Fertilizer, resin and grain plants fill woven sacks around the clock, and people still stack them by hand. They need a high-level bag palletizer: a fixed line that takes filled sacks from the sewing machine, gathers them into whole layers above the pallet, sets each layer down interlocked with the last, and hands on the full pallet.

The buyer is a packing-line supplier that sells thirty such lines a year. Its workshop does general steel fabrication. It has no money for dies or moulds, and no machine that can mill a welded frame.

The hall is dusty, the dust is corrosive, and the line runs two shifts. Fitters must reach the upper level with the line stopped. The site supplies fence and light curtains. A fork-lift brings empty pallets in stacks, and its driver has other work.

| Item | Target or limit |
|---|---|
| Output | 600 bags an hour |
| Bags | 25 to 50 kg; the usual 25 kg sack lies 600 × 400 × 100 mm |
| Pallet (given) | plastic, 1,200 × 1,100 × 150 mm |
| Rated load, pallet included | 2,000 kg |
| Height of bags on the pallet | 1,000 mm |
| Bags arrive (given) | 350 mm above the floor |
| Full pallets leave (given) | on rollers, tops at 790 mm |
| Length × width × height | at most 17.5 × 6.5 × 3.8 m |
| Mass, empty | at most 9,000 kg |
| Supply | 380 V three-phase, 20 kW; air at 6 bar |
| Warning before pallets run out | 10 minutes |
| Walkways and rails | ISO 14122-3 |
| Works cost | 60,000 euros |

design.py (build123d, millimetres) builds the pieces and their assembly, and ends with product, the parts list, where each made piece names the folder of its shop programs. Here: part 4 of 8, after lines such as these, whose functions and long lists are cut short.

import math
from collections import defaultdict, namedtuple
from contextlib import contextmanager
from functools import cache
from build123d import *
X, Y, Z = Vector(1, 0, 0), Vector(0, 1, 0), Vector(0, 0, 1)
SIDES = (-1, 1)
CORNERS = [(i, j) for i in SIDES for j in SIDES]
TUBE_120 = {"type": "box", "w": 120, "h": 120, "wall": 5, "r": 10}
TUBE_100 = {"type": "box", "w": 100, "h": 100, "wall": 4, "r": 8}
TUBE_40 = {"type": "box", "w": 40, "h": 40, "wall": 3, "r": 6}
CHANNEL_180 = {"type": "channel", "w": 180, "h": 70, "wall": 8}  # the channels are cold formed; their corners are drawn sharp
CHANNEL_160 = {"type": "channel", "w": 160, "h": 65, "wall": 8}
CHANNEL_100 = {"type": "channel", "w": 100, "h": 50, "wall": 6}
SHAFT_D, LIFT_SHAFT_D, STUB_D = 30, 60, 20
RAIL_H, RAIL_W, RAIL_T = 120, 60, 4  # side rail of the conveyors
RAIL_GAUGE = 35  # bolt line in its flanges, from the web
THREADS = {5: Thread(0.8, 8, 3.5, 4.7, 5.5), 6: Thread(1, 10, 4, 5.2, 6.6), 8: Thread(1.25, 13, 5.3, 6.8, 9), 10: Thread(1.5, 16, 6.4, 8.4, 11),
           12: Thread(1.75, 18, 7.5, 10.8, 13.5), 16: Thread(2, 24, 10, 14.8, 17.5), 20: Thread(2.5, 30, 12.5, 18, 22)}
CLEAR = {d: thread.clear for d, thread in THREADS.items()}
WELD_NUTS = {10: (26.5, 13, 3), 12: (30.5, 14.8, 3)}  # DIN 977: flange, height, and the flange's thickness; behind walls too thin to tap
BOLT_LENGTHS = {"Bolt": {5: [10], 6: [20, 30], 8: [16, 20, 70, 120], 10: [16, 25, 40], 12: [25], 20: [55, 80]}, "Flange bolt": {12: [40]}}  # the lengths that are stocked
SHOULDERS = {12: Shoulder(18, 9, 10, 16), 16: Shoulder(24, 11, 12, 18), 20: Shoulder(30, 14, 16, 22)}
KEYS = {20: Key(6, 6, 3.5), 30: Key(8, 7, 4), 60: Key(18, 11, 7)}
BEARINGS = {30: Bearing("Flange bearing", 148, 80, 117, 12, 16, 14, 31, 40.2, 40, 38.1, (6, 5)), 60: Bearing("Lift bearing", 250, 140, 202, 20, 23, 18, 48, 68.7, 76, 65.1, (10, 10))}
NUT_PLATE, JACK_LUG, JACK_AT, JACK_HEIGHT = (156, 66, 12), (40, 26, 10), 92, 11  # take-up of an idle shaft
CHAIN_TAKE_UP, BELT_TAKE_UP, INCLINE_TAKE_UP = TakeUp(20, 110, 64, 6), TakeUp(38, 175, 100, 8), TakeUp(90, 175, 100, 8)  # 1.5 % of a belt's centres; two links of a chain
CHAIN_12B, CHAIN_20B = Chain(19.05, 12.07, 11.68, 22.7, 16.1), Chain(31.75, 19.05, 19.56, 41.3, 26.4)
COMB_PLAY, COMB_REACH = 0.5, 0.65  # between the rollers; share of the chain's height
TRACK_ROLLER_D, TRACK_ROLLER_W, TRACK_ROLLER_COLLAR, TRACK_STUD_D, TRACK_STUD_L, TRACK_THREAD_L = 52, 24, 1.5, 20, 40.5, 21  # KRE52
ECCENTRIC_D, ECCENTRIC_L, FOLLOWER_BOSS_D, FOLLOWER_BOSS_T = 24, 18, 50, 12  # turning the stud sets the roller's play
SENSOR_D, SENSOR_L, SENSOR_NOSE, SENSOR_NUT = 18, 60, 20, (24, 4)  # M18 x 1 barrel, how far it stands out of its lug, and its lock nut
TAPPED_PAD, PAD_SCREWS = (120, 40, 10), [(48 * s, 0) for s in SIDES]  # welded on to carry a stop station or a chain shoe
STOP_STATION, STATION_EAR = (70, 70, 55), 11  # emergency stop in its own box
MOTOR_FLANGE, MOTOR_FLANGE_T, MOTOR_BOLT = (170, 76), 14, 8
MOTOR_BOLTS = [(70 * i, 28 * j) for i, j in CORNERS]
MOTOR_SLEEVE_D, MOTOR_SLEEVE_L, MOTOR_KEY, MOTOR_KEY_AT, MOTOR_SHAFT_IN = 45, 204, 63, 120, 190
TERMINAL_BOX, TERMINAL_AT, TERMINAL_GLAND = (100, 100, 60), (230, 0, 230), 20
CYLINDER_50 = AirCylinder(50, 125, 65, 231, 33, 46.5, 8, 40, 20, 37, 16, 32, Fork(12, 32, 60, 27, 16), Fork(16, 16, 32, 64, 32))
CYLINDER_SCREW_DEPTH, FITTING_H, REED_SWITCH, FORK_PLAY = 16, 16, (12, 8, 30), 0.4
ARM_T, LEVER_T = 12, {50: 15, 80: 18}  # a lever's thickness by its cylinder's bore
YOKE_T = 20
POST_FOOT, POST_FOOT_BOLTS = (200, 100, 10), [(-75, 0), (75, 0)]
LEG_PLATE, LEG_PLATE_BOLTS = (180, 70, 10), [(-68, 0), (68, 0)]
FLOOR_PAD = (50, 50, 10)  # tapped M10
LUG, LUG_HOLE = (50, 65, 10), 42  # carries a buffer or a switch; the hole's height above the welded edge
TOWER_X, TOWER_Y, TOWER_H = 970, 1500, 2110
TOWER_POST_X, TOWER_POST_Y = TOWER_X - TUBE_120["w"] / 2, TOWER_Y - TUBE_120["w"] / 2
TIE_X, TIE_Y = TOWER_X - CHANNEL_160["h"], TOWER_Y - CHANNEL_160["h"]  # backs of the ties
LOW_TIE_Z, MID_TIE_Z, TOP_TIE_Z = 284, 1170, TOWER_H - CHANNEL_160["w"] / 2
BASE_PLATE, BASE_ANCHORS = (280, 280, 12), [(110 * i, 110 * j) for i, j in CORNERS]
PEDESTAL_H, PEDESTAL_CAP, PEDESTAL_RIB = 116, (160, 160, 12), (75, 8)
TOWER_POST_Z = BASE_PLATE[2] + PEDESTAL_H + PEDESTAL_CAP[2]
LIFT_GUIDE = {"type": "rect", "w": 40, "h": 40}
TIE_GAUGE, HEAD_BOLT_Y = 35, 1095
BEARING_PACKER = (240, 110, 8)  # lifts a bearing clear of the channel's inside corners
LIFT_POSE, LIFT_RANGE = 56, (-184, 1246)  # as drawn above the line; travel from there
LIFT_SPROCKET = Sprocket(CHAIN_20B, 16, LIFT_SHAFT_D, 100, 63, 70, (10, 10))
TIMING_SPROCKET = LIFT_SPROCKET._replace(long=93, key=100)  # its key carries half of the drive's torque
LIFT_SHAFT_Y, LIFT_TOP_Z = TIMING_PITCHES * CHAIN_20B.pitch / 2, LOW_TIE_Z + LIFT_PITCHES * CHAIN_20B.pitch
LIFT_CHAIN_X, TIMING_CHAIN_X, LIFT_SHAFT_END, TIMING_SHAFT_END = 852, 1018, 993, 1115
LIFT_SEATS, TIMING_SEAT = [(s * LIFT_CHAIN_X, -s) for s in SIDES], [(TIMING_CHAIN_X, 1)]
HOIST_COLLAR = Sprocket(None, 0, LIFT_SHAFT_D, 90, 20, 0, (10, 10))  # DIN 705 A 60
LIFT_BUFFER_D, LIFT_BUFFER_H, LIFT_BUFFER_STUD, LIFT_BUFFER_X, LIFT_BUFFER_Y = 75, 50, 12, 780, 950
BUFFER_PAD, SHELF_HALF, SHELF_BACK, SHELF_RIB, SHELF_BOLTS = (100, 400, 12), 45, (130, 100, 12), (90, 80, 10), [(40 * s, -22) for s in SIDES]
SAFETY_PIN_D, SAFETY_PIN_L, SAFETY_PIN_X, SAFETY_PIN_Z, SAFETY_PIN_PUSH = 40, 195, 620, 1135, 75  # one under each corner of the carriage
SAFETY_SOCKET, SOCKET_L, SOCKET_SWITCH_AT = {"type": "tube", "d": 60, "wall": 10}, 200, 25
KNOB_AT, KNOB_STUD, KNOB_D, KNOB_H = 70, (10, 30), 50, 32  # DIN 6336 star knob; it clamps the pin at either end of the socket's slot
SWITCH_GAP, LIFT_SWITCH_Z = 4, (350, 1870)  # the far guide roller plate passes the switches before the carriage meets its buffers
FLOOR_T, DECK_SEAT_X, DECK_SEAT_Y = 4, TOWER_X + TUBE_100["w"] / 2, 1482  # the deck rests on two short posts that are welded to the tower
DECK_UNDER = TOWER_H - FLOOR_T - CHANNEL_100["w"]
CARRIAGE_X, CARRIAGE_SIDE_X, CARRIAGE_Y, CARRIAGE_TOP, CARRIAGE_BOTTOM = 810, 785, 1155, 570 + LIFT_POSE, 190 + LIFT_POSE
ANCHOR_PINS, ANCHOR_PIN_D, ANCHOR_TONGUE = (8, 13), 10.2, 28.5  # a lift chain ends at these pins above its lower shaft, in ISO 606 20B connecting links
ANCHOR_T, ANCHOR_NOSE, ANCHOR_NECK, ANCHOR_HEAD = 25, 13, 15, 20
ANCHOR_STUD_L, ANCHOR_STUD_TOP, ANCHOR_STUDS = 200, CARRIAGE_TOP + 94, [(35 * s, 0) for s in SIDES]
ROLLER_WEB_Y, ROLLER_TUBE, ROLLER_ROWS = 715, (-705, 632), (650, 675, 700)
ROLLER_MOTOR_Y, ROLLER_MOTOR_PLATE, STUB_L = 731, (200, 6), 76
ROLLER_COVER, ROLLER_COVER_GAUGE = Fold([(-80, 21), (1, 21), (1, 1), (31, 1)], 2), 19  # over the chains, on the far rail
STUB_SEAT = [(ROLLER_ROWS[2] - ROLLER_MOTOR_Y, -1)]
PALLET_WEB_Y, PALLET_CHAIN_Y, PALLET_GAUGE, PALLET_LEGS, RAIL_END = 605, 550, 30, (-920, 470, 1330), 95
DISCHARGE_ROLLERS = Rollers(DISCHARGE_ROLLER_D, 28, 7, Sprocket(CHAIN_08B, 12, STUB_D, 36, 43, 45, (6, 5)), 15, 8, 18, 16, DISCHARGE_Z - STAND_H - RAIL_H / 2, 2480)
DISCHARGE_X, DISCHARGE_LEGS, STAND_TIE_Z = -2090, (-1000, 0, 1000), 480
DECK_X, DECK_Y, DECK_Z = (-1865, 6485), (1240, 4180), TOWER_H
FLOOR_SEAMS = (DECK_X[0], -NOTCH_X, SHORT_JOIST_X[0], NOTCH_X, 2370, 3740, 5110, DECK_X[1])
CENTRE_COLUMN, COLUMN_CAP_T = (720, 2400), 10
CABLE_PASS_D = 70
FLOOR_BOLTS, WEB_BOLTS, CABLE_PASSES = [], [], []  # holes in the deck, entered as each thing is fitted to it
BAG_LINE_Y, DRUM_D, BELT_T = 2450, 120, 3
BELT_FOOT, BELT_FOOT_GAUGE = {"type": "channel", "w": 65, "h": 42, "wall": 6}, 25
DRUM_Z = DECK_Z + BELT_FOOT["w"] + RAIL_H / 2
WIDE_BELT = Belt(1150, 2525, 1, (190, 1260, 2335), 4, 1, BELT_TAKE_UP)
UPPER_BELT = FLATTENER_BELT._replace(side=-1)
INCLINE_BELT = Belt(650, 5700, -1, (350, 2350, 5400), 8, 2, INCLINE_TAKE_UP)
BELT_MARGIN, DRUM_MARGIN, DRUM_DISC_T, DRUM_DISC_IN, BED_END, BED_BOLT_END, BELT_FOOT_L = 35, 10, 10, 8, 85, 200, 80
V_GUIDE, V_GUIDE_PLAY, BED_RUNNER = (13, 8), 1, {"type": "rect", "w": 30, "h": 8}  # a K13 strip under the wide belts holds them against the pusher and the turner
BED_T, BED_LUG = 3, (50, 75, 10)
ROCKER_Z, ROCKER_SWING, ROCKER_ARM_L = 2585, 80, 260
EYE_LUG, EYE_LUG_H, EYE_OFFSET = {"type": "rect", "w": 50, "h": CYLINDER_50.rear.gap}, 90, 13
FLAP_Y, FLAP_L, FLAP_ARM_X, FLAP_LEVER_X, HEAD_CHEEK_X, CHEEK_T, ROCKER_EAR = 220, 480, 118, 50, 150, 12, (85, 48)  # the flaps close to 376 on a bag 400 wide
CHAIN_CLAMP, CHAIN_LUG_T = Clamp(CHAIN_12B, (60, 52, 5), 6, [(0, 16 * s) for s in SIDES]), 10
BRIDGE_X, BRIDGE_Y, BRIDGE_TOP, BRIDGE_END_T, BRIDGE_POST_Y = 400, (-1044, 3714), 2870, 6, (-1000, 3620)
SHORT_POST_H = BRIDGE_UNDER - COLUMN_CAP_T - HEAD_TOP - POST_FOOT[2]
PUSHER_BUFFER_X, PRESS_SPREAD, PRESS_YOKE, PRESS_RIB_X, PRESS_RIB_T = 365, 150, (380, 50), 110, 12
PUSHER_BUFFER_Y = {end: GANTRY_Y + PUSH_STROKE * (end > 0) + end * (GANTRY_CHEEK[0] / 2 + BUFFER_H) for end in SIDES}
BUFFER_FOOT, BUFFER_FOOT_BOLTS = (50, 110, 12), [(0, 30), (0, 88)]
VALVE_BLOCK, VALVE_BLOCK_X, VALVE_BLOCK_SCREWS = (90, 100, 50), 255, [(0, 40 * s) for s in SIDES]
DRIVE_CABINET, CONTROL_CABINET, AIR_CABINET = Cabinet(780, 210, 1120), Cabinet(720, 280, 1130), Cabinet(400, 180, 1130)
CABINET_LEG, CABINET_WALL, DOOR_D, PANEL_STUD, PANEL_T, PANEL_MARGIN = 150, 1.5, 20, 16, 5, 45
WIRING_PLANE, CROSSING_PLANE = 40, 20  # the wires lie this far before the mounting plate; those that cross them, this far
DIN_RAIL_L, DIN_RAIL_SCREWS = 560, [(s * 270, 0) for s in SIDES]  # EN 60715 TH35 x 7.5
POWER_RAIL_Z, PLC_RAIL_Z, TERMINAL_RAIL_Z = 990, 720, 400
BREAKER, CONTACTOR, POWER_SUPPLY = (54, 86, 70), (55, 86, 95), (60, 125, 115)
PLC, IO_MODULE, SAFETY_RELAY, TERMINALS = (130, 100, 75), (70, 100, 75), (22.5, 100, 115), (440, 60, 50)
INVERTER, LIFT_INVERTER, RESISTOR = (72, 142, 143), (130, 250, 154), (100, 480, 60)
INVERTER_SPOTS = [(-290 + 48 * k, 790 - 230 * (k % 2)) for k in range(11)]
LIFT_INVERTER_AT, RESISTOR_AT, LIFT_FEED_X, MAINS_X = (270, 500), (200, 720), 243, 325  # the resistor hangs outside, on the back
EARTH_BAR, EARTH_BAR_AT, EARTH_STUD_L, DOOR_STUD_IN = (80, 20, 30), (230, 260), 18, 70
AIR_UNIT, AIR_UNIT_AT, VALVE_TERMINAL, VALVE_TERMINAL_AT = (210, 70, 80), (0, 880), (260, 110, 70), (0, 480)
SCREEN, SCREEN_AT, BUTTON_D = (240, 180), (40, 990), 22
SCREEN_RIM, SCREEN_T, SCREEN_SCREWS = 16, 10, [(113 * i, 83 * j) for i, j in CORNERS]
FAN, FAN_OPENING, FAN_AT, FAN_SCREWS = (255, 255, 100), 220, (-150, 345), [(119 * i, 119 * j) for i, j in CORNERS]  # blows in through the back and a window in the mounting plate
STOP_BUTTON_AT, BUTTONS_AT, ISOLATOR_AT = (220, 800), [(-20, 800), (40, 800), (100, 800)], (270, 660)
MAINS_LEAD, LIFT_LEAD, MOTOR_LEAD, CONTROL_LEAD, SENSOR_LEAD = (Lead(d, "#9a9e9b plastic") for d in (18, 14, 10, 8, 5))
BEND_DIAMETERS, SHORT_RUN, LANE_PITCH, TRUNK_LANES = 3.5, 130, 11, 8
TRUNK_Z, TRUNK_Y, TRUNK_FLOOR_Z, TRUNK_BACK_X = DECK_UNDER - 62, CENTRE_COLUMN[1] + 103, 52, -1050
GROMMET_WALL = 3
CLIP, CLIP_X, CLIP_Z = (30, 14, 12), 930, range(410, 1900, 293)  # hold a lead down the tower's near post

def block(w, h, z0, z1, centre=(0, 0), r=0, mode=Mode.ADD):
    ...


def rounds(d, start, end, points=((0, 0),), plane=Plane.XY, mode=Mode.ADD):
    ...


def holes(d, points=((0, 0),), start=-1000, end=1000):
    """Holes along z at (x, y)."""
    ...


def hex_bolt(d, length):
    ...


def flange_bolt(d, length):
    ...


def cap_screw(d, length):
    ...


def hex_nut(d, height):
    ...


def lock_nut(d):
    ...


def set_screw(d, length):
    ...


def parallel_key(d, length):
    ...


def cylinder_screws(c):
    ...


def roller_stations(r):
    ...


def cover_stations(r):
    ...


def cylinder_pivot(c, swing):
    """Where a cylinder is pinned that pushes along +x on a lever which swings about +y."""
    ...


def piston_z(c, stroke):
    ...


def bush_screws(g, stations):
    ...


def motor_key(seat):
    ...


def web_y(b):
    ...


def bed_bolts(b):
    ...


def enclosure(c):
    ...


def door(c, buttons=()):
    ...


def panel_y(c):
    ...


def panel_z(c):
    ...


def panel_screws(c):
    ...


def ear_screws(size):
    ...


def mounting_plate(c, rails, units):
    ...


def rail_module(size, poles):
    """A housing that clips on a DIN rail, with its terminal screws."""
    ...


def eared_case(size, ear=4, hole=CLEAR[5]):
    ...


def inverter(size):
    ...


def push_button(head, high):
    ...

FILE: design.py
def make_drive_cabinet_door():
    with BuildPart() as piece:
        door(DRIVE_CABINET, [ISOLATOR_AT])
    return piece.part


def make_control_cabinet():
    with BuildPart() as piece:
        enclosure(CONTROL_CABINET)
    return piece.part


def make_control_cabinet_door():
    with BuildPart() as piece:
        door(CONTROL_CABINET, [STOP_BUTTON_AT, *BUTTONS_AT])
        rounds(CLEAR[5], 0, DOOR_D, [(SCREEN_AT[0] + u, SCREEN_AT[1] + v) for u, v in SCREEN_SCREWS], Plane.XZ, Mode.SUBTRACT)
        block(SCREEN[0] - 2 * SCREEN_RIM, 2 * DOOR_D, SCREEN_AT[1] - SCREEN[1] / 2 + SCREEN_RIM, SCREEN_AT[1] + SCREEN[1] / 2 - SCREEN_RIM, (SCREEN_AT[0], 0), mode=Mode.SUBTRACT)
    return piece.part


def make_air_cabinet():
    with BuildPart() as piece:
        enclosure(AIR_CABINET)
    return piece.part


def make_air_cabinet_door():
    with BuildPart() as piece:
        door(AIR_CABINET)
    return piece.part


def make_drive_mounting_plate():
    with BuildPart() as piece:
        mounting_plate(DRIVE_CABINET, [POWER_RAIL_Z], [(LIFT_INVERTER, LIFT_INVERTER_AT), (EARTH_BAR, EARTH_BAR_AT), *((INVERTER, spot) for spot in INVERTER_SPOTS)])
        block(FAN_OPENING, FAN_OPENING, 0, PANEL_T, (FAN_AT[0], FAN_AT[1] - panel_z(DRIVE_CABINET)), r=10, mode=Mode.SUBTRACT)
    return piece.part


def make_control_mounting_plate():
    with BuildPart() as piece:
        mounting_plate(CONTROL_CABINET, [PLC_RAIL_Z, TERMINAL_RAIL_Z], [])
    return piece.part


def make_air_mounting_plate():
    with BuildPart() as piece:
        mounting_plate(AIR_CABINET, [], [(AIR_UNIT, AIR_UNIT_AT), (VALVE_TERMINAL, VALVE_TERMINAL_AT)])
    return piece.part


def make_din_rail():
    with BuildPart() as piece:
        block(DIN_RAIL_L, 27, 0, 7.5)
        block(DIN_RAIL_L, 35, 6.5, 7.5)
        block(DIN_RAIL_L, 25, 1, 7.5, mode=Mode.SUBTRACT)
        holes(CLEAR[5], DIN_RAIL_SCREWS)
    return piece.part


def make_main_switch():
    with BuildPart() as piece:
        push_button(60, 20)
        block(12, 56, 20, 38, r=4)
    return piece.part


def make_circuit_breaker():
    with BuildPart() as piece:
        rail_module(BREAKER, 3)
    return piece.part


def make_branch_breaker():
    with BuildPart() as piece:
        rail_module(BREAKER, 3)
    return piece.part


def make_contactor():
    with BuildPart() as piece:
        rail_module(CONTACTOR, 3)
    return piece.part


def make_power_supply():
    with BuildPart() as piece:
        rail_module(POWER_SUPPLY, 4)
    return piece.part


def make_inverter():
    with BuildPart() as piece:
        inverter(INVERTER)
    return piece.part


def make_lift_inverter():
    with BuildPart() as piece:
        inverter(LIFT_INVERTER)
    return piece.part


def make_braking_resistor():
    with BuildPart() as piece:
        eared_case(RESISTOR, 8, 5)
    return piece.part


def make_earth_bar():
    with BuildPart() as piece:
        eared_case(EARTH_BAR)
    return piece.part


def make_earth_stud():
    with BuildPart() as piece:
        rounds(20, 0, 6)
        rounds(8, 0, EARTH_STUD_L)
    return piece.part


def make_plc():
    with BuildPart() as piece:
        rail_module(PLC, 12)
    return piece.part


def make_io_module():
    with BuildPart() as piece:
        rail_module(IO_MODULE, 8)
    return piece.part


def make_safety_relay():
    with BuildPart() as piece:
        rail_module(SAFETY_RELAY, 3)
    return piece.part


def make_terminal_strip():
    with BuildPart() as piece:
        rail_module(TERMINALS, 44)
    return piece.part


def make_touch_screen():
    with BuildPart() as piece:
        block(*SCREEN, 0, SCREEN_T, r=6)
        holes(5, SCREEN_SCREWS, end=SCREEN_T - 1)
        block(SCREEN[0] - 30, SCREEN[1] - 30, SCREEN_T - 1, SCREEN_T, mode=Mode.SUBTRACT)
        block(SCREEN[0] - 2 * SCREEN_RIM, SCREEN[1] - 2 * SCREEN_RIM, -45, 0)
    return piece.part


def make_stop_button():
    with BuildPart() as piece:
        push_button(40, 30)
    return piece.part


def make_push_button():  # start, halt and reset
    with BuildPart() as piece:
        push_button(24, 14)
    return piece.part


def make_air_service_unit():
    with BuildPart() as piece:
        eared_case(AIR_UNIT)
        rounds(50, -150, 85, [(WIRING_PLANE, 0)], Plane.ZX)
        rounds(44, AIR_UNIT[2], AIR_UNIT[2] + 20)
    return piece.part


def make_valve_terminal():
    with BuildPart() as piece:
        eared_case(VALVE_TERMINAL)
        block(30, 100, VALVE_TERMINAL[2], VALVE_TERMINAL[2] + 30, [(34 * k, 0) for k in range(-2, 3)], r=3)
    return piece.part


def make_grommet():
    with BuildPart() as piece:
        rounds(CABLE_PASS_D, -FLOOR_T, 0)
        for z in (0, -FLOOR_T - GROMMET_WALL):
            rounds(CABLE_PASS_D + GROMMET_WALL, z, z + GROMMET_WALL)
        holes(CABLE_PASS_D - 2 * GROMMET_WALL)
    return piece.part


def make_cable_clip():
    with BuildPart() as piece:
        block(*CLIP[:2], 0, 2)
        block(CONTROL_LEAD.d + 6, CLIP[1], 0, CLIP[2])
        block(CONTROL_LEAD.d + 2, CLIP[1], 0, CLIP[2] - 2, mode=Mode.SUBTRACT)
    return piece.part


def make_bolt_m5x10():
    with BuildPart() as piece:
        hex_bolt(5, 10)
    return piece.part


def make_bolt_m6x20():
    with BuildPart() as piece:
        hex_bolt(6, 20)
    return piece.part


def make_bolt_m6x30():
    with BuildPart() as piece:
        hex_bolt(6, 30)
    return piece.part


def make_bolt_m8x16():
    with BuildPart() as piece:
        hex_bolt(8, 16)
    return piece.part


def make_bolt_m8x20():
    with BuildPart() as piece:
        hex_bolt(8, 20)
    return piece.part


def make_bolt_m8x70():
    with BuildPart() as piece:
        hex_bolt(8, 70)
    return piece.part


def make_bolt_m8x120():
    with BuildPart() as piece:
        hex_bolt(8, 120)
    return piece.part


def make_bolt_m10x16():
    with BuildPart() as piece:
        hex_bolt(10, 16)
    return piece.part


def make_bolt_m10x25():
    with BuildPart() as piece:
        hex_bolt(10, 25)
    return piece.part


def make_bolt_m10x40():
    with BuildPart() as piece:
        hex_bolt(10, 40)
    return piece.part


def make_bolt_m12x25():
    with BuildPart() as piece:
        hex_bolt(12, 25)
    return piece.part


def make_bolt_m20x55():
    with BuildPart() as piece:
        hex_bolt(20, 55)
    return piece.part


def make_bolt_m20x80():
    with BuildPart() as piece:
        hex_bolt(20, 80)
    return piece.part


def make_cap_screw_m5x10():
    with BuildPart() as piece:
        cap_screw(5, 10)
    return piece.part


def make_cap_screw_m8x12():
    with BuildPart() as piece:
        cap_screw(8, 12)
    return piece.part


def make_flange_bolt_m12x40():
    with BuildPart() as piece:
        flange_bolt(12, 40)
    return piece.part


def make_key_18x70():
    with BuildPart() as piece:
        parallel_key(60, 70)
    return piece.part


def make_key_18x100():
    with BuildPart() as piece:
        parallel_key(60, 100)
    return piece.part


def make_key_6x45():
    with BuildPart() as piece:
        parallel_key(20, 45)
    return piece.part


def make_key_8x28():
    with BuildPart() as piece:
        parallel_key(30, 28)
    return piece.part


def make_key_8x63():
    with BuildPart() as piece:
        parallel_key(30, 63)
    return piece.part


def make_lock_nut_m10():
    with BuildPart() as piece:
        lock_nut(10)
    return piece.part


def make_lock_nut_m12():
    with BuildPart() as piece:
        lock_nut(12)
    return piece.part


def make_lock_nut_m16():
    with BuildPart() as piece:
        lock_nut(16)
    return piece.part


def make_nut_m10():
    with BuildPart() as piece:
        hex_nut(10, THREADS[10].nut)
    return piece.part


def make_nut_m12():
    with BuildPart() as piece:
        hex_nut(12, THREADS[12].nut)
    return piece.part


def make_nut_m20():
    with BuildPart() as piece:
        hex_nut(20, THREADS[20].nut)
    return piece.part


def make_set_screw_m6x5():
    with BuildPart() as piece:
        set_screw(6, 5)
    return piece.part


def make_set_screw_m8x12():
    with BuildPart() as piece:
        set_screw(8, 12)
    return piece.part


def make_set_screw_m10x10():
    with BuildPart() as piece:
        set_screw(10, 10)
    return piece.part


def make_thin_nut_m12():
    with BuildPart() as piece:
        hex_nut(12, 6)
    return piece.part


def make_thin_nut_m16():
    with BuildPart() as piece:
        hex_nut(16, 8)
    return piece.part


def make_thin_nut_m20():
    with BuildPart() as piece:
        hex_nut(20, 10)
    return piece.part


# ---------------------------------------------------------------- Fitting: each call places copies and notes how they go in and what holds them

PLACES, WHERE, STEP_OF, SHAPES, PORTS = defaultdict(list), {}, {}, {}, {}
CYLINDER_LINES = ("out", "switches", "in")
BODIES = defaultdict(list, frame=[])
ORDER, SEAMS, JOINS, JOINTS, STOPS, LOOPS, COUPLES, DRIVES, CABLES, ANCHORED = ([] for _ in range(10))
now = {"base": Location(), "body": "frame", "steps": ORDER}


def at(x, y, z, axis=Z, up=None):
    """The place that lays a piece's z along axis and its y along up."""
    up = up if up is not None else Y if abs(axis.Z) > 0.99 else Z
    return Location(Plane((x, y, z), up.cross(axis), axis))


def beam(x, y, z, face):
    """The place of a level channel that opens toward face, with its +x flange on top."""
    return at(x, y, z, Z.cross(face), face)


def point(place):
    return [round(v, 3) for v in (now["base"] * place).position]


def direction(way, place=Location()):
    place = now["base"] * place
    return [round(v, 6) + 0 for v in (place * Pos(way)).position - place.position]


@contextmanager
def within(base=Location(), body=None):
    """What is fitted inside is placed from this base, and belongs to this body."""
    before = dict(now)
    now.update(base=now["base"] * base, body=body or now["body"])
    yield
    now.update(before)


@contextmanager
def unit(name, way=Z, travel=400, body=None, side=None):
    """What is fitted inside is built aside, and goes in as one; in a narrow place it is first brought in from the side."""
    before, steps = dict(now), []
    now.update(steps=steps, body=body or now["body"])
    yield
    now.update(before)
    route = {"from": direction(way), "travel": travel} if side is None else {"path": [direction(way * travel), direction(side)]}
    now["steps"] += [{"group": name, "steps": steps}, {"put": ["@" + name], **route}]


def copy_of(piece, place, body=None):
    PLACES[piece].append(now["base"] * place)
    name = f"{piece}-{len(PLACES[piece])}"
    WHERE[name] = PLACES[piece][-1]
    BODIES[body or now["body"]].append(name)
    return name


def put(piece, places, way=Z, travel=200, own=None, weld=(), body=None, wound=False):
    """Copies come from way, or from own in the piece's coordinates; each is welded to those of weld that it meets."""
    names, steps = [], defaultdict(list)
    for place in places if isinstance(places, list) else [places]:
        names.append(copy_of(piece, place, body))
        steps[tuple(direction(way) if own is None else direction(own, place))].append(names[-1])
    for come, some in steps.items():
        now["steps"].append({"put": some, **({"in_place": "wound"} if wound else {"from": list(come), "travel": travel})})
        STEP_OF.update(dict.fromkeys(some, (now["steps"], now["steps"][-1])))
    SEAMS.extend((name, list(weld)) for name in names if weld)
    return names


def weld_on(piece, places, hosts, own=Z):
    """Small fittings are welded on straight after their hosts, before these are painted."""
    steps, step = STEP_OF[hosts[-1]]
    after = steps.index(step) + 1
    with within():
        now["steps"] = []
        names = put(piece, places, own=own, travel=20, weld=hosts)
        steps[after:after] = now["steps"]
    STEP_OF.update({name: (steps, STEP_OF[name][1]) for name in names})
    return names


def put_pair(fixed, moving, place, body, own=Z, travel=100, shift=0):
    """The fixed and the moving part of one bought unit."""
    names = [copy_of(fixed, place), copy_of(moving, place * Pos(0, 0, shift), body)]
    now["steps"].append({"put": names, "from": direction(own, place), "travel": travel})
    return names


def joint(name, kind, place, span=None, **more):
    JOINTS.append({"name": name, "type": kind, "on": now["body"], "moves": name, "at": point(place), "axis": direction(Z, place), **({"range": list(span)} if span else {}), **more})


def stop(name, value, moving, fixed):
    STOPS.append({"joint": name, "at": value, "between": [moving, fixed]})


def drive(name, by, rated, peak, speed, **more):
    DRIVES.append({"joint": name, "by": by, "rated": rated, "peak": peak, "speed": speed, **more})


def chained(follows, leads, between, belt, **more):
    COUPLES.append({"follows": follows, "drive": leads, "between": between, "belt": belt, **more})


def pattern(places, points, z=0):
    return [place * Pos(x, y, z) for place in (places if isinstance(places, list) else [places]) for x, y in points]


def screws(d, places, grip, thread, kind="Bolt"):
    """Bolts through grip into a tapped hole of that depth; each place is under a head."""
    length = max((n for n in BOLT_LENGTHS[kind][d] if n <= grip + thread), default=BOLT_LENGTHS[kind][d][0])
    return put(f"{kind} M{d}x{length}", places, own=Z, travel=length + 2)


def bolts(d, places, grip, weld=(), kind="Bolt"):
    """Bolts through grip, with loose nuts or into nuts that are welded to one of weld."""
    length = min(n for n in BOLT_LENGTHS[kind][d] if n >= grip + (WELD_NUTS[d][1] if weld else THREADS[d].nut) + THREADS[d].pitch)
    seats = [place * at(0, 0, -grip, -Z) for place in places]
    put(f"{kind} M{d}x{length}", places, own=Z, travel=length + 2)
    if weld:
        weld_on(f"Weld nut M{d}", seats, weld)
    else:
        put(f"Nut M{d}", seats, own=Z, travel=length - grip + 2)


def fit_bearing(place, wall, body, d=SHAFT_D, weld=(), tap=0):
    """A flange unit, bolted through a wall or screwed into tap of thread behind it."""
    b = BEARINGS[d]
    put_pair(f"{b.name} housing", f"{b.name} inner ring", place, body, travel=b.high + 15)
    put("Set screw M{}x{}".format(*b.grub), place * at(d / 2 + b.grub[1], 0, (b.hub + b.high) / 2, X), own=Z, travel=15, body=body)
    heads = pattern(place, [(s * b.bolts / 2, 0) for s in SIDES], b.flange)
    if tap:
        screws(b.bolt, heads, b.flange + wall, tap + 4, "Flange bolt")
    else:
        bolts(b.bolt, heads, b.flange + wall, weld, "Flange bolt" if d == SHAFT_D else "Bolt")


def fit_plated_bearing(place, wall, body):
    put("Nut plate", place * Pos(0, 0, -wall - NUT_PLATE[2]), own=Y, travel=50)
    fit_bearing(place, wall, body, tap=NUT_PLATE[2])

def fit_take_up(take_up, place, push, wall, body, hosts):
    """A bearing that its jack screw pushes toward the place's +x or -x, to tighten a belt or chain."""
    jack, free = place * at(-push * JACK_AT, 0, JACK_HEIGHT, X * -push), JACK_AT - BEARINGS[SHAFT_D].long / 2
    length = min(n for n in BOLT_LENGTHS["Bolt"][8] if n > take_up.travel + free + JACK_LUG[2])
    weld_on("Jack lug", jack, hosts, Y)
    fit_plated_bearing(place, wall, body)
    put(f"Bolt M8x{length}", jack * Pos(0, 0, length - free), own=Z, travel=free + JACK_LUG[2] + 2)


def fit_gearmotor(kind, place, wall, body, turn=0, travel=MOTOR_SLEEVE_L):
    """The output's keyway lies toward the place's +y; the motor is turned about the output."""
    case = place * Rot(0, 0, turn)
    names = [copy_of(f"{kind} gearmotor", case), copy_of(f"{kind} gearmotor output", place, body)]
    now["steps"].append({"put": names, "from": direction(Z, place), "travel": travel})
    screws(MOTOR_BOLT, pattern(case * at(0, 0, -wall, -Z), MOTOR_BOLTS), wall, MOTOR_FLANGE_T)
    PORTS[body] = now["body"], now["base"] * case * at(TERMINAL_AT[0] + TERMINAL_BOX[0] / 2 + TERMINAL_GLAND, 0, TERMINAL_AT[2], X)
    return names


def fit_keys(d, seats, body=None):
    """Keys in a shaft that lies along the base's z."""
    return [put(f"Key {KEYS[d].w}x{length}", at(0, d / 2 - KEYS[d].depth, middle, Y, X), own=Z, travel=15, body=body)[0] for middle, length in seats]


def sprocket_keys(sprocket, seats):
    """The keyways under sprockets at (z, the way that the hub points)."""
    return [(z + s * (sprocket.long - sprocket.key / 2 - 1), sprocket.key) for z, s in seats]


def fit_set_screws(sprocket, seats, body=None):
    d, length = sprocket.screw
    put(f"Set screw M{d}x{length}", [at(0, 0, z, Z * s) * at(sprocket.bore / 2 + length, 0, sprocket.long - d, X) for z, s in seats], own=Z, travel=length + 10, body=body)


def fit_line_shaft(name, piece, wheel, sprocket, seats, way, more_keys=()):
    """A keyed shaft along the base's z is threaded through its wall and its sprockets, which are offered up from way."""
    joint(name, "hinge", Location())
    with within(body=name):
        wheels = put(wheel, [at(0, 0, z, Z * s) for z, s in seats], way, 250)
        with unit(name + " with keys", Z, 2600):
            put(piece, Location())
            fit_keys(sprocket.bore, [*sprocket_keys(sprocket, seats), *more_keys])
        fit_set_screws(sprocket, seats)
    return wheels


def fit_followers(name, places, wall, hosts):
    weld_on("Follower boss", [place * at(0, 0, -wall, -Z) for place in places], hosts)
    for place in places:
        body = f"{name} follower {len(PLACES['Cam follower']) + 1}"
        put_pair("Cam follower stud", "Cam follower", place, body, travel=TRACK_STUD_L + 2)
        joint(body, "hinge", place)
    put("Thin nut M20", [place * at(0, 0, -wall - FOLLOWER_BOSS_T, -Z) for place in places], own=Z, travel=TRACK_THREAD_L + 2)


def fit_sensor(name, piece, place, wall=LUG[2], nose=SENSOR_NOSE):
    """A barrel sensor that looks along the place's +z; it is screwed through a wall to set its gap, and locked from behind."""
    put(piece, place * Pos(0, 0, nose - SENSOR_NOSE), own=-Z, travel=SENSOR_L)
    put("Sensor nut", place * at(0, 0, -wall, -Z), own=Z, travel=SENSOR_L)
    PORTS[name] = now["body"], now["base"] * place * at(0, 0, nose - SENSOR_L, -Z)


def fit_lug_sensor(name, piece, place, hosts, nose=SENSOR_NOSE):
    weld_on("Sensor lug", place * Pos(0, 0, -LUG[2]), hosts, Y)
    fit_sensor(name, piece, place, nose=nose)


def fit_stop_station(name, place, hosts):
    with within(place * Rot(0, 0, 90) * Pos(0, 0, TAPPED_PAD[2])):
        weld_on("Tapped pad", Pos(0, 0, -TAPPED_PAD[2]), hosts)
        put("Stop station", Location(), travel=50)
        screws(6, pattern(Location(), PAD_SCREWS, STATION_EAR), STATION_EAR, TAPPED_PAD[2])
        port(name, -STOP_STATION[0] / 2, 0, -X, STOP_STATION[2] / 2)


def air_ports(name, c, place):
    """The reed switches of a cylinder share one lead"""
    for end, y, z in (("out", FITTING_H, c.cap / 2), ("in", FITTING_H, c.body - c.cap / 2), ("switches", REED_SWITCH[1] / 2, piston_z(c, 0))):
        PORTS[f"{name} {end}"] = now["body"], now["base"] * place * at(0, c.side / 2 + y, z, Y)


def air_force(c):
    return round(0.6 * math.pi * c.bore ** 2 / 4)


def fit_rollers(kind, r, rating, rails):
    """Rollers, chains and drive of a conveyor whose middle and roller axes lie on the base."""
    name, stations = kind.lower() + " rollers", roller_stations(r)
    bodies, shells = [f"{kind.lower()} roller {k + 1}" for k in range(r.count)], []
    for k, x in enumerate(stations):
        shells.append(put_pair(f"{kind} roller axle", f"{kind} driven roller" if k == r.driven else f"{kind} roller", at(x, 0, 0, Y), bodies[k], own=Y, travel=150)[1])
        joint(bodies[k], "hinge", at(x, 0, 0, -Y))
    screws(r.screw, [at(x, s * (ROLLER_WEB_Y + RAIL_T), 0, Y * s) for x in stations for s in SIDES], RAIL_T, 2 * r.screw - 2)
    with within(at(stations[r.driven], ROLLER_MOTOR_Y, -r.drop * r.sprocket.chain.pitch, Y)):
        drive(name, fit_gearmotor(f"{kind} roller", Location(), ROLLER_MOTOR_PLATE[1], name, 180, STUB_L + 20), *rating, brake=r is DISCHARGE_ROLLERS)
        joint(name, "hinge", at(0, 0, 0, -Z))
        fit_keys(STUB_D, sprocket_keys(r.sprocket, STUB_SEAT), name)
        wheel, = put(f"{kind} motor sprocket", at(0, 0, STUB_SEAT[0][0], -Z), -Z, 50, body=name)
        fit_set_screws(r.sprocket, STUB_SEAT, name)
    chain, = put(f"{kind} motor chain", at(stations[r.driven], ROLLER_ROWS[2], 0, -Y, X), wound=True)
    chained(bodies[r.driven], name, [shells[r.driven], wheel], chain, ratio=1)
    links = put(f"{kind} link chain", [at(x, ROLLER_ROWS[k % 2], 0, -Y) for k, x in enumerate(stations[:-1])], wound=True)
    for k in sorted(range(r.count), key=lambda k: abs(k - r.driven))[1:]:
        lead = k + (1 if k < r.driven else -1)
        chained(bodies[k], bodies[lead], [shells[k], shells[lead]], links[min(k, lead)], ratio=1)
    put(f"{kind} chain cover", at(0, ROLLER_WEB_Y, RAIL_H / 2 - r.rail_drop, X))
    bolts(10, [Pos(x, ROLLER_WEB_Y + ROLLER_COVER_GAUGE, RAIL_H / 2 - r.rail_drop + ROLLER_COVER.t) for x in cover_stations(r)], ROLLER_COVER.t + RAIL_T, rails)
    return shells


def fit_rail_eye(name, x, y, rail_top, rails):
    fit_lug_sensor(name, "Photocell", at(x, y, rail_top + LUG_HOLE, -Y), rails)


def fit_hoist_collar(z, s):
    put("Hoist collar", at(0, 0, z, Z * s), travel=300)
    fit_set_screws(HOIST_COLLAR, [(z, s)])


def fit_anchors():
    """Two studs stand in a hanger block on the base's z; each of the chain's ends is set between nuts on them."""
    put("Anchor stud", pattern(Location(), ANCHOR_STUDS, ANCHOR_STUD_TOP), travel=ANCHOR_STUD_L)
    anchors = []
    for s, pin in zip(SIDES, ANCHOR_PINS):
        with within(at(0, 0, LOW_TIE_Z + pin * CHAIN_20B.pitch, Z * s)):
            put("Thin nut M12", pattern(at(0, 0, -ANCHOR_NECK - ANCHOR_HEAD, -Z), ANCHOR_STUDS), travel=70)
            anchors += put("Chain anchor", at(0, ANCHOR_T / 2, 0, -Y), travel=70)
            put("Nut M12", pattern(Location(), ANCHOR_STUDS, -ANCHOR_NECK), travel=50)
    return anchors


def fit_lift_shaft(name, piece, side, z, beams):
    with within(at(0, side * LIFT_SHAFT_Y, z, X, -Y)):
        wheels = fit_line_shaft(name, piece, "Lift sprocket", LIFT_SPROCKET, LIFT_SEATS, X)
        for end in SIDES:
            seat = at(0, 0, end * (TIE_X + CHANNEL_160["wall"]), Z * end, X)
            weld_on("Bearing packer", seat, beams)
            fit_bearing(seat * Pos(0, 0, BEARING_PACKER[2]), CHANNEL_160["wall"] + BEARING_PACKER[2], name, LIFT_SHAFT_D)
        if z == LOW_TIE_Z:
            fit_keys(LIFT_SHAFT_D, sprocket_keys(TIMING_SPROCKET, TIMING_SEAT), name)
            wheels += put("Cross sprocket", at(0, 0, TIMING_CHAIN_X), travel=450, body=name)
            fit_set_screws(TIMING_SPROCKET, TIMING_SEAT, name)
    return wheels


def stand(name, leg, tie, x, half, height, slope=0, tie_z=STAND_TIE_Z):
    """Two legs and their tie; gives the places of the bolt holes under the rails."""
    with unit(name, travel=2500):
        feet = put("Leg plate", [at(x, s * half, 0) for s in SIDES])
        ANCHORED.extend(feet)
        legs = put(leg, [at(x, s * half, LEG_PLATE[2]) for s in SIDES], weld=feet)
        put(tie, at(x, 0, tie_z, Y), X, weld=legs)
        heads = [Pos(x, s * half, height) * Rot(0, slope, 0) * Pos(0, 0, -LEG_PLATE[2]) for s in SIDES]
        put("Leg plate", heads, weld=legs)
    return pattern(heads, LEG_PLATE_BOLTS, LEG_PLATE[2])


def bolt_to_stands(places, flange):
    bolts(10, [place * Pos(0, 0, flange) for place in places], flange + LEG_PLATE[2])


def fit_chain_drive(kind, sprocket, seats, pitches, seat, wall, hosts, toward=1, way=None, gearmotor=None):
    """Two shafts along the base's z, from the first host to the second, with two chain loops between them; the idle shaft lies toward +x or -x of the driven one."""
    driven, idle = f"{kind.lower()} drive shaft", f"{kind.lower()} idle shaft"
    with within(Pos(toward * pitches * sprocket.chain.pitch, 0)):
        idlers = fit_line_shaft(idle, f"{kind} idle shaft", f"{kind} sprocket", sprocket, seats, X * -toward if way is None else way)
        for s, host in zip(SIDES, hosts):
            slide = weld_on("Chain take-up plate", at(0, 0, s * seat, Z * s, Y * (s * toward)), [host])
            fit_take_up(CHAIN_TAKE_UP, at(0, 0, s * (seat + CHAIN_TAKE_UP.t), Z * s), s * toward, wall + CHAIN_TAKE_UP.t, idle, slide)
    wheels = fit_line_shaft(driven, f"{kind} drive shaft", f"{kind} sprocket", sprocket, seats, X * toward if way is None else way, motor_key(seat))
    fit_plated_bearing(at(0, 0, -seat, -Z), wall, driven)
    motor = fit_gearmotor(gearmotor or kind, at(0, 0, seat), wall, driven)
    chains = put(f"{kind} chain", [at(0, 0, z, Z * toward) for z, s in seats], wound=True)
    for idler, wheel, chain in zip(idlers, wheels, chains):
        chained(idle, driven, [idler, wheel], chain, ratio=1)
    return motor, wheels, chains


def fit_fork_pin(f, place, body):
    """The nut seats on the screw's shoulder."""
    s = SHOULDERS[f.pin]
    with within(place * Pos(0, 0, f.wide / 2), body):
        put(f"Shoulder screw {f.pin}x{f.wide}", Location(), travel=f.wide + s.threaded + 2)
        put(f"Lock nut M{s.thread}", at(0, 0, -f.wide, -Z), -Z, s.threaded + 2)


@contextmanager
def swing_cylinder(name, kind, c, swing, extended, speed, rear_pin=1):
    """The cylinder that works the lever of body name, which is fitted inside and turns about the base's z; its rear pin goes in from +z or -z."""
    pivot, out = cylinder_pivot(c, swing), c.stroke * extended
    eye = Pos(out - c.stroke / 2, pivot.Y)
    place = at(pivot.X + c.rear.reach, pivot.Y, 0, X, Z)
    barrel, rod = f"{name} cylinder", f"{name} rod"
    joint(name, "hinge", at(0, 0, 0, -Z), (-swing, 0) if extended else (0, swing))
    joint(barrel, "hinge", Pos(pivot))
    with within(body=barrel):
        pair = put_pair(f"{kind} cylinder", f"{kind} piston rod", place, rod, travel=200, shift=out)
        joint(rod, "slide", place, (-out, c.stroke - out))
        air_ports(name, c, place)
    for value in (-out, c.stroke - out):
        stop(rod, value, *pair[::-1])
    yield
    fit_fork_pin(c.rear, at(pivot.X, pivot.Y, 0, Z * rear_pin), barrel)
    fit_fork_pin(c.front, eye, rod)
    LOOPS.append({"between": [rod, name], "at": point(eye), "axis": direction(Z)})
    torque = round(air_force(c) * pivot.Y / 1000)
    drive(name, pair, round(0.7 * torque), torque, speed)


def fit_guide_bushes(g, spread):
    put(g.bush, [Pos(s * spread, 0) for s in SIDES], travel=20)
    put("Cap screw M{}x{}".format(*g.screw), pattern(Location(), bush_screws(g, (-spread, spread)), g.grip), travel=g.long + 12)


@contextmanager
def ram(name, kind, rods, c, g, spread, wall, out, speed):
    """A cylinder and two guide rods on a beam's back, working along the base's z. What is fitted inside is screwed to them; gives the place of its yoke."""
    yoke = Pos(0, 0, c.body + c.neck + c.threaded - YOKE_T + out)
    guides = [(s * spread, 0) for s in SIDES]
    pair = put_pair(f"{kind} cylinder", f"{kind} piston rod", Rot(0, 0, -90), name, travel=60, shift=out)
    air_ports(name, c, Rot(0, 0, -90))
    screws(c.screw, pattern(at(0, 0, -wall, -Z), cylinder_screws(c)), wall, CYLINDER_SCREW_DEPTH - 1)
    fit_guide_bushes(g, spread)
    put(f"Thin nut M{c.thread}", yoke * at(0, 0, 0, -Z), travel=40, body=name)
    with unit(name, travel=100, body=name):
        yield yoke
    put(f"{rods} guide rod", pattern(yoke, guides), -Z, yoke.position.Z + g.threaded + CHANNEL_100["h"] + 3, body=name)
    if g.threaded > YOKE_T:
        put(f"Nut M{g.stud}", pattern(yoke, guides, YOKE_T), travel=g.threaded - YOKE_T + 2, body=name)
    joint(name, "slide", yoke, (-out, c.stroke - out))
    for value in (-out, c.stroke - out):
        stop(name, value, *pair[::-1])
    drive(name, pair, round(0.7 * air_force(c)), air_force(c), speed)


def bolt_to_deck(places, grip, weld=()):
    """Bolts through grip and the floor, into nuts that are welded to one of weld, or else into pads under the floor."""
    FLOOR_BOLTS.extend(tuple(point(place)[:2]) for place in places)
    if weld:
        bolts(10, places, grip + FLOOR_T, weld)
    else:
        weld_on("Floor pad", [place * at(0, 0, -grip - FLOOR_T, -Z) for place in places], floor)
        screws(10, places, grip + FLOOR_T, FLOOR_PAD[2] + 2)


def bolt_to_rim(d, places, grip):
    WEB_BOLTS.extend((*point(place)[:2], d) for place in places)
    bolts(d, places, grip + CHANNEL_100["wall"])


def fit_belt(name, b, rails, kind, motor="Belt", torque=40):
    size, half = "Wide" if b is WIDE_BELT else "Narrow", web_y(b)
    stations, drums = bed_bolts(b), []
    with unit(name + " bed"):
        under = DRUM_D / 2 - BED_T
        if b is WIDE_BELT:
            inner, outer = V_GUIDE[0] / 2 + V_GUIDE_PLAY, half - 1
            sheets = put("Wide bed", [Pos(b.span / 2, s * (inner + outer) / 2, under) for s in SIDES])
            edges = (inner + BED_RUNNER["w"] / 2, half - BED_LUG[2] - BED_RUNNER["w"])
            bed = put("Bed runner", [at(b.span / 2, s * y, under - BED_RUNNER["h"] / 2, X) for y in edges for s in SIDES], -Z, weld=sheets)
            under -= BED_RUNNER["h"]
        else:
            bed = put(f"{kind} bed", [Pos(BED_END + (k + 0.5) * (b.span - 2 * BED_END) / b.sheets, 0, under) for k in range(b.sheets)])
        ribs = put(f"{size} bed rib", [at(x, 0, under - TUBE_40["h"] / 2, Y) for x in stations], -Z, weld=bed)
        put("Bed lug", [at(x, s * (half - BED_LUG[2]), 0, Y * s) for x in stations for s in SIDES], own=Z, weld=ribs)
    tail = half + RAIL_T + b.take_up.t
    sides, tails = {}, {}
    for s, rail in zip((b.side, -b.side), ("plain rail", "motor rail") if b is UPPER_BELT else ("motor rail", "plain rail")):
        with unit(f"{name} {rail}", Y * s):
            sides[s] = put(f"{rails} {rail}", beam(b.span / 2, s * half, 0, Y * s))
            if b is INCLINE_BELT:
                put("Incline guide", beam(b.span / 2 - RAIL_END, s * (half + 10), RAIL_H / 2, Y * s), weld=sides[s])
            tails[s] = put("Incline take-up plate" if b is INCLINE_BELT else "Take-up plate", at(b.span, s * (half + RAIL_T), 0, Y * s, Z * -s), Y * s, weld=sides[s])
        screws(10, [at(x, s * (half + RAIL_T), 0, Y * s) for x in stations], RAIL_T, BED_LUG[2] + 2)
        for x, body, shaft in ((0, name, "drive"), (b.span, name + " tail", "tail")) if s == b.side else ():
            with within(at(x, 0, 0, Y * s)):
                joint(body, "hinge", Location())
                with unit(body + " drum", -Z, body=body):
                    axle = put(f"{size} {shaft} shaft", Location())
                    discs = put("Drum disc", [at(0, 0, e * (b.width / 2 + DRUM_MARGIN - DRUM_DISC_IN - DRUM_DISC_T), Z * e) for e in SIDES], own=Z, travel=300, weld=axle)
                    tube, = put(f"{size} drum", Location(), -Z, 1400, weld=discs)
                    drums += put(f"{size} lagging", Location(), -Z, 1400)
                    JOINS.append([drums[-1], tube, "glue"])
                    fit_keys(SHAFT_D, motor_key(half + RAIL_T) if x == 0 else [])
    fit_bearing(at(0, -b.side * (half + RAIL_T), 0, Y * -b.side), RAIL_T, name, weld=sides[-b.side])
    for s in SIDES:
        fit_take_up(b.take_up, at(b.span, s * tail, 0, Y * s), -s, b.take_up.t, name + " tail", tails[s])
    pair = fit_gearmotor(motor, at(0, b.side * (half + RAIL_T), 0, Y * b.side), RAIL_T, name, 90 + 90 * b.side)
    belt, = put(f"{kind} belt", at(0, 0, 0, -Y), wound=True)
    chained(name + " tail", name, drums[::-1], belt, ratio=1)
    drive(name, pair, torque, 2 * torque, 858, brake=motor != "Belt")
    return sides


def stand_belt(name, b, rails, kind):
    """A belt on feet, bolted to the deck."""
    spots = [(x, s * (web_y(b) + RAIL_GAUGE)) for x in b.feet for s in SIDES]
    with unit(name, travel=1000):
        sides = fit_belt(name, b, rails, kind)
        feet = put("Belt foot", [beam(x, y - math.copysign(BELT_FOOT_GAUGE, y), -(RAIL_H + BELT_FOOT["w"]) / 2, Y * math.copysign(1, y)) for x, y in spots], -Z)
        bolts(10, pattern(Location(), spots, RAIL_T - RAIL_H / 2), RAIL_T + BELT_FOOT["wall"], feet)
    bolt_to_deck([at(x, y, DECK_Z - FLOOR_T - DRUM_Z, -Z) for x, y in spots], BELT_FOOT["wall"], feet)
    return sides


def rocker_lug(lever):
    return Pos(cylinder_pivot(CYLINDER_50, ROCKER_SWING)) * at(-EYE_OFFSET, 0, lever, Y, -Z)


def fit_valve_block(kind, place, thread, cylinders):
    """It rides with two cylinders, works them and reads their switches; one hose and one lead feed it."""
    with within(place):
        put("Carriage valve block", Location())
        screws(6, pattern(Location(), VALVE_BLOCK_SCREWS, 8), 8, thread)
        for s, feed in zip(SIDES, ("valves", "air")):
            port(f"{kind.lower()} {feed}", 30, 15 * s, Z, VALVE_BLOCK[2])
        for x, name in zip((-30, 0), cylinders):
            for k, end in enumerate(CYLINDER_LINES, -1):
                port(f"{name} {end} valve", x + 8 * k, 15 * k, Z, VALVE_BLOCK[2])


def fit_rocker(name, kind, arms, lever, seat, extended):
    """A blade on a shaft along the base's z, swung up; its cylinder lies toward -x."""
    sense = -1 if extended else 1
    raised = Rot(0, 0, sense * ROCKER_SWING)
    with within(Pos(0, 0, lever)), swing_cylinder(name, "Rocker", CYLINDER_50, ROCKER_SWING, extended, 200, -1), within(Pos(0, 0, -lever)), unit(name, -Y, 200, body=name):
        shaft = put(f"{kind} shaft", Location())
        put("Rocker lever", Rot(0, 0, sense * ROCKER_SWING / 2) * Pos(0, 0, lever - LEVER_T[CYLINDER_50.bore] / 2), travel=400, weld=shaft)
        ribs = [put("Rocker arm", raised * Pos(0, 0, s * arms - ARM_T / 2), Z * s, weld=shaft)[0] for s in SIDES]
        put(kind, raised, own=-X, weld=ribs)
    for s in SIDES:
        fit_bearing(at(0, 0, s * seat, Z * s), 0, name, tap=CHEEK_T)


def clamp_chains(lugs):
    """Clamps under the strands on which these lugs lie, each with its comb between the rollers."""
    c, combs = CHAIN_CLAMP, []
    clamps = [p * at(0, 0, -c.chain.high, -Z) for p in lugs]
    for place in clamps:
        with within(place), unit(f"chain clamp {len(PLACES['Chain clamp']) + 1}", Z, COMB_REACH * c.chain.high + 1, side=Y * -100):
            combs += put("Chain comb", at(0, -c.comb / 2, 0, Y, -Z), -Z, 40, weld=put("Chain clamp", Location()))
    screws(6, pattern(clamps, c.bolts, c.size[2]), c.size[2] + c.chain.high, CHAIN_LUG_T)
    return combs


def fit_pusher_buffers(end, beams):
    for s, side in zip(SIDES, ("left", "right")):
        with within(at(s * PUSHER_BUFFER_X, PUSHER_BUFFER_Y[end], BRIDGE_TOP, Z, Y * end)):
            face = at(0, 0, BUFFER_FOOT[2] + LUG_HOLE, -Y)
            with unit(f"{side} {'front' if end < 0 else 'back'} buffer"):
                put("Buffer lug", face * Pos(0, 0, -LUG[2]), weld=put("Buffer foot", Location()))
                buffer, = put("Buffer", face, own=Z, travel=30)
            bolts(10, pattern(Location(), BUFFER_FOOT_BOLTS, BUFFER_FOOT[2]), BUFFER_FOOT[2] + CHANNEL_180["wall"], beams)
    return buffer


def port(name, x, y, way, z=WIRING_PLANE):
    PORTS[name] = now["body"], now["base"] * at(x, y, z, way)


def edge_ports(name, size, x, y):
    for side, way in (("top", Y), ("bottom", -Y), ("left", -X), ("right", X)):
        port(f"{name} {side}", x + way.X * size[0] / 2, y + way.Y * size[1] / 2, way)


def fit_cooling(c):
    """Fan and resistor hang on the cabinet's back, screwed from inside."""
    for piece, (x, z), spots in (("Cabinet fan", FAN_AT, FAN_SCREWS), ("Braking resistor", RESISTOR_AT, ear_screws(RESISTOR))):
        with within(at(x, c.d, z, Y)):
            put(piece, Location())
            screws(5, [at(u, v, -CABINET_WALL, -Z) for u, v in spots], CABINET_WALL, 9)
            port("fan", 0, 0, -Z, 10) if piece == "Cabinet fan" else edge_ports("resistor", RESISTOR, 0, 0)


@contextmanager
def cabinet(kind, c, place, controls=()):
    """What is fitted inside stands on the mounting plate, at (x, height above the floor)."""
    with within(place), unit(f"{kind.lower()} cabinet", -Y, 100):
        ANCHORED.extend(put(f"{kind} cabinet", Location()))
        if c is DRIVE_CABINET:
            fit_cooling(c)
        with within(at(0, panel_y(c), 0, -Y)):
            with unit(f"{kind.lower()} panel"):
                put(f"{kind} mounting plate", Pos(0, panel_z(c), -PANEL_T))
                yield
            screws(8, pattern(Pos(0, panel_z(c)), panel_screws(c)), PANEL_T, 11)
        front = at(0, -DOOR_D, 0, -Y)
        with within(front), unit(f"{kind.lower()} door"):
            leaf, = put(f"{kind} cabinet door", front.inverse())
            for name, piece, spot in controls:
                control, = put(piece, Pos(spot), travel=60)
                if name == "screen":
                    screws(5, pattern(at(*spot, -2, -Z), SCREEN_SCREWS), 2, SCREEN_T - 2)
                else:
                    JOINS.append([control, leaf, "clamp"])  # by its own clip behind the door, which isn't drawn
                port(name, *spot, -Z, -45)


def fit_din_rail(z, modules):
    rail, = put("DIN rail", Pos(0, z))
    screws(5, pattern(Pos(0, z), DIN_RAIL_SCREWS, 1), 1, 9)
    for name, piece, size, x in modules:
        JOINS.append([put(piece, Pos(x, z), travel=20)[0], rail, "snap"])
        edge_ports(name, size, x, z)


def fit_eared(name, piece, size, spot):
    put(piece, Pos(spot))
    screws(5, pattern(Pos(spot), ear_screws(size), 4), 4, 6)
    edge_ports(name, size, *spot)


def lane(k, n):
    """The k-th of n x n places in a bundle, apart from the others whichever way the bundle runs."""
    return Vector(*(((v + n // 2) % n - n // 2) * LANE_PITCH for v in (k, k // n, k + k // n)))


def shifted(moves, offset):
    return [(way, value + offset.dot(way), *body) for way, value, *body in moves]


def cable(lead, start, moves, end=None, last=()):
    """From a port by straight runs (axis, to where, the body from there on), then along the axes of last to another port."""
    body, place = PORTS[start]
    corners = [(body, place.position)]
    out = Vector(direction(Z, place))
    if max(map(abs, out)) < 0.99:
        corners.append((body, place.position + out * 60))
    for way, value, *carrier in [*moves, *((way, PORTS[end][1].position.dot(way)) for way in last)]:
        body, here = (carrier or [body])[0], corners[-1][1]
        if abs(value - here.dot(way)) > 0.01:
            corners.append((body, here + way * (value - here.dot(way))))
    runs = [b[1] - a[1] for a, b in zip(corners, corners[1:])]
    radius, through = BEND_DIAMETERS * lead.d, [(*corners[0], runs[0])]
    for k, ((body, a), (next_body, b), run) in enumerate(zip(corners, corners[1:], runs)):
        inner, bend = (k > 0, k < len(runs) - 1), run.normalized() * radius
        if run.length > SHORT_RUN + radius * sum(inner):
            through += [end for end, bent in zip(((body, a + bend, run), (next_body, b - bend, run)), inner) if bent]
        elif all(inner):
            through.append((next_body, (a + b) / 2, run))
    through.append((*corners[-1], runs[-1]))
    CABLES.append({**lead._asdict(), "through": [[body, point(Pos(p)), direction(run.normalized())] for body, p, run in through]})


def run_home(lead, start, moves, overhead=None):
    """On by the trunk to its cabinet; overhead lists the runs under the deck, for what is fed from there."""
    TRUNK.append(start)
    trunk = [(Z, TRUNK_FLOOR_Z), (Y, TRUNK_Y)] if overhead is None else [(Z, TRUNK_Z), *overhead, (Y, TRUNK_Y), (X, CENTRE_COLUMN[0]), (Z, TRUNK_FLOOR_Z)]
    offset = lane(len(TRUNK), TRUNK_LANES)
    if start in AIR_LINES:
        cable(lead, start, moves + shifted(trunk, offset), start + " valve", (X, Y, Z))
    else:
        cable(lead, start, moves + shifted(trunk + [(X, TRUNK_BACK_X)], offset), start + (" terminal" if start in SIGNALS else " inverter bottom"), (Y, X, Z))


def through_deck(x, y, lines):
    """Each line is (lead, port, its own runs, the runs that it shares with the others)."""
    CABLE_PASSES.append((x, y))
    JOINS.append([put("Grommet", Pos(x, y, DECK_Z), -Z, 150)[0], floor[sum(x > seam for seam in FLOOR_SEAMS) - 1], "snap"])
    for k, (lead, start, own, shared) in enumerate(lines):
        run_home(lead, start, own + shifted(shared, lane(k, 3)), [])


TRUNK = []


# ---------------------------------------------------------------- Tower and lift

with unit("tower", travel=100):
    centres = [Pos(i * TOWER_POST_X, j * TOWER_POST_Y) for i, j in CORNERS]
    feet = put("Base plate", centres)
    ANCHORED += feet
    stubs = put("Pedestal", [c * Pos(0, 0, BASE_PLATE[2]) for c in centres], weld=feet)
    put("Pedestal rib", [c * Rot(0, 0, a) * at(TUBE_120["w"] / 2, PEDESTAL_RIB[1] / 2, BASE_PLATE[2], -Y) for c in centres for a in range(0, 360, 90)], weld=feet + stubs)
    caps = put("Pedestal cap", [c * Pos(0, 0, BASE_PLATE[2] + PEDESTAL_H) for c in centres], weld=stubs)
    posts = put("Tower post", [c * Pos(0, 0, TOWER_POST_Z) for c in centres], weld=caps)
    sills = put("Tower sill", [beam(s * TIE_X, 0, LOW_TIE_Z, X * s) for s in SIDES], weld=posts)
    ties = put("Tower face tie", [beam(0, s * TIE_Y, z, Y * s) for z in (LOW_TIE_Z, MID_TIE_Z) for s in SIDES], weld=posts)
    put("Tower back tie", beam(TIE_X, 0, MID_TIE_Z, X), weld=posts)
    ties += put("Tower top tie", [beam(0, s * TIE_Y, TOP_TIE_Z, Y * s) for s in SIDES], weld=posts)
    lintels = put("Tower lintel", beam(TIE_X, 0, TOP_TIE_Z, X), weld=posts + ties)
    lintels += put("Exit lintel", [at(-TIE_X, 0, TOP_TIE_Z, Y * s, -X) for s in SIDES], weld=posts + ties)
    put("Exit header", at(-TIE_X - TIE_GAUGE, 0, TOWER_H + TUBE_100["h"] / 2, Y), weld=lintels)
    guides = put("Lift guide", [at(0, s * (TIE_Y - LIFT_GUIDE["h"] / 2), LOW_TIE_Z - CHANNEL_160["w"] / 2) for s in SIDES], X, weld=ties)
    roots = [at(i * SAFETY_PIN_X, j * (TIE_Y - PEDESTAL_CAP[2]), SAFETY_PIN_Z, Y * -j) for i, j in CORNERS]
    doublers = put("Pedestal cap", [p * Pos(0, MID_TIE_Z - SAFETY_PIN_Z, -PEDESTAL_CAP[2]) for p in roots], own=Z, weld=ties)
    sockets = put("Safety socket", [p * Rot(0, 0, 180) for p in roots], own=Z, weld=doublers)
    put("Cable clip", [at(CLIP_X, -TOWER_Y, z, -Y) for z in CLIP_Z], -Y, weld=posts)
    seats = [Pos(s * DECK_SEAT_X, DECK_SEAT_Y, DECK_UNDER - POST_FOOT[2]) * Rot(0, 0, 90) for s in SIDES]
    put("Post foot", seats, weld=put("Bridge front post", [p * Pos(0, 0, -SHORT_POST_H) for p in seats], weld=posts))
SAFETY_PINS = ("near left safety pin", "left safety pin", "near right safety pin", "right safety pin")
for name, root, socket in zip(SAFETY_PINS, roots, sockets):
    with within(root):
        put("Safety pin", Location(), travel=SOCKET_L, body=name)
        knob, = put("Star knob", at(0, -SAFETY_SOCKET["d"] / 2, KNOB_AT, -Y), -Y, KNOB_STUD[1] + 5, body=name)
        joint(name, "slide", Pos(0, 0, SOCKET_L / 2), (0, SAFETY_PIN_PUSH), holds_by=[knob, socket])
        for value in (0, SAFETY_PIN_PUSH):
            stop(name, value, knob, socket)
        fit_sensor(name, "Proximity switch", at(0, SAFETY_PIN_D / 2, SOCKET_SWITCH_AT, -Y), SAFETY_SOCKET["wall"], -SWITCH_GAP / 2)
fit_stop_station("lift stop", at(TOWER_X, -TOWER_POST_Y, 1400, X), posts)
fit_lug_sensor("stack top", "Photocell", at(TIE_X + TIE_GAUGE, 0, TOWER_H + LUG_HOLE, -X), lintels)

pads = [at(i * LIFT_BUFFER_X, j * LIFT_BUFFER_Y, 0) for i, j in CORNERS]
ANCHORED += put("Buffer pad", pads)
low_buffers = put("Lift buffer", [p * Pos(0, 0, BUFFER_PAD[2]) for p in pads], travel=20)

lift_wheels = {name: fit_lift_shaft(name, name.capitalize(), s, LOW_TIE_Z, sills) for name, s in (("lift drive shaft", 1), ("lift timed shaft", -1))}
joint("lift", "slide", at(0, 0, CARRIAGE_TOP), LIFT_RANGE)
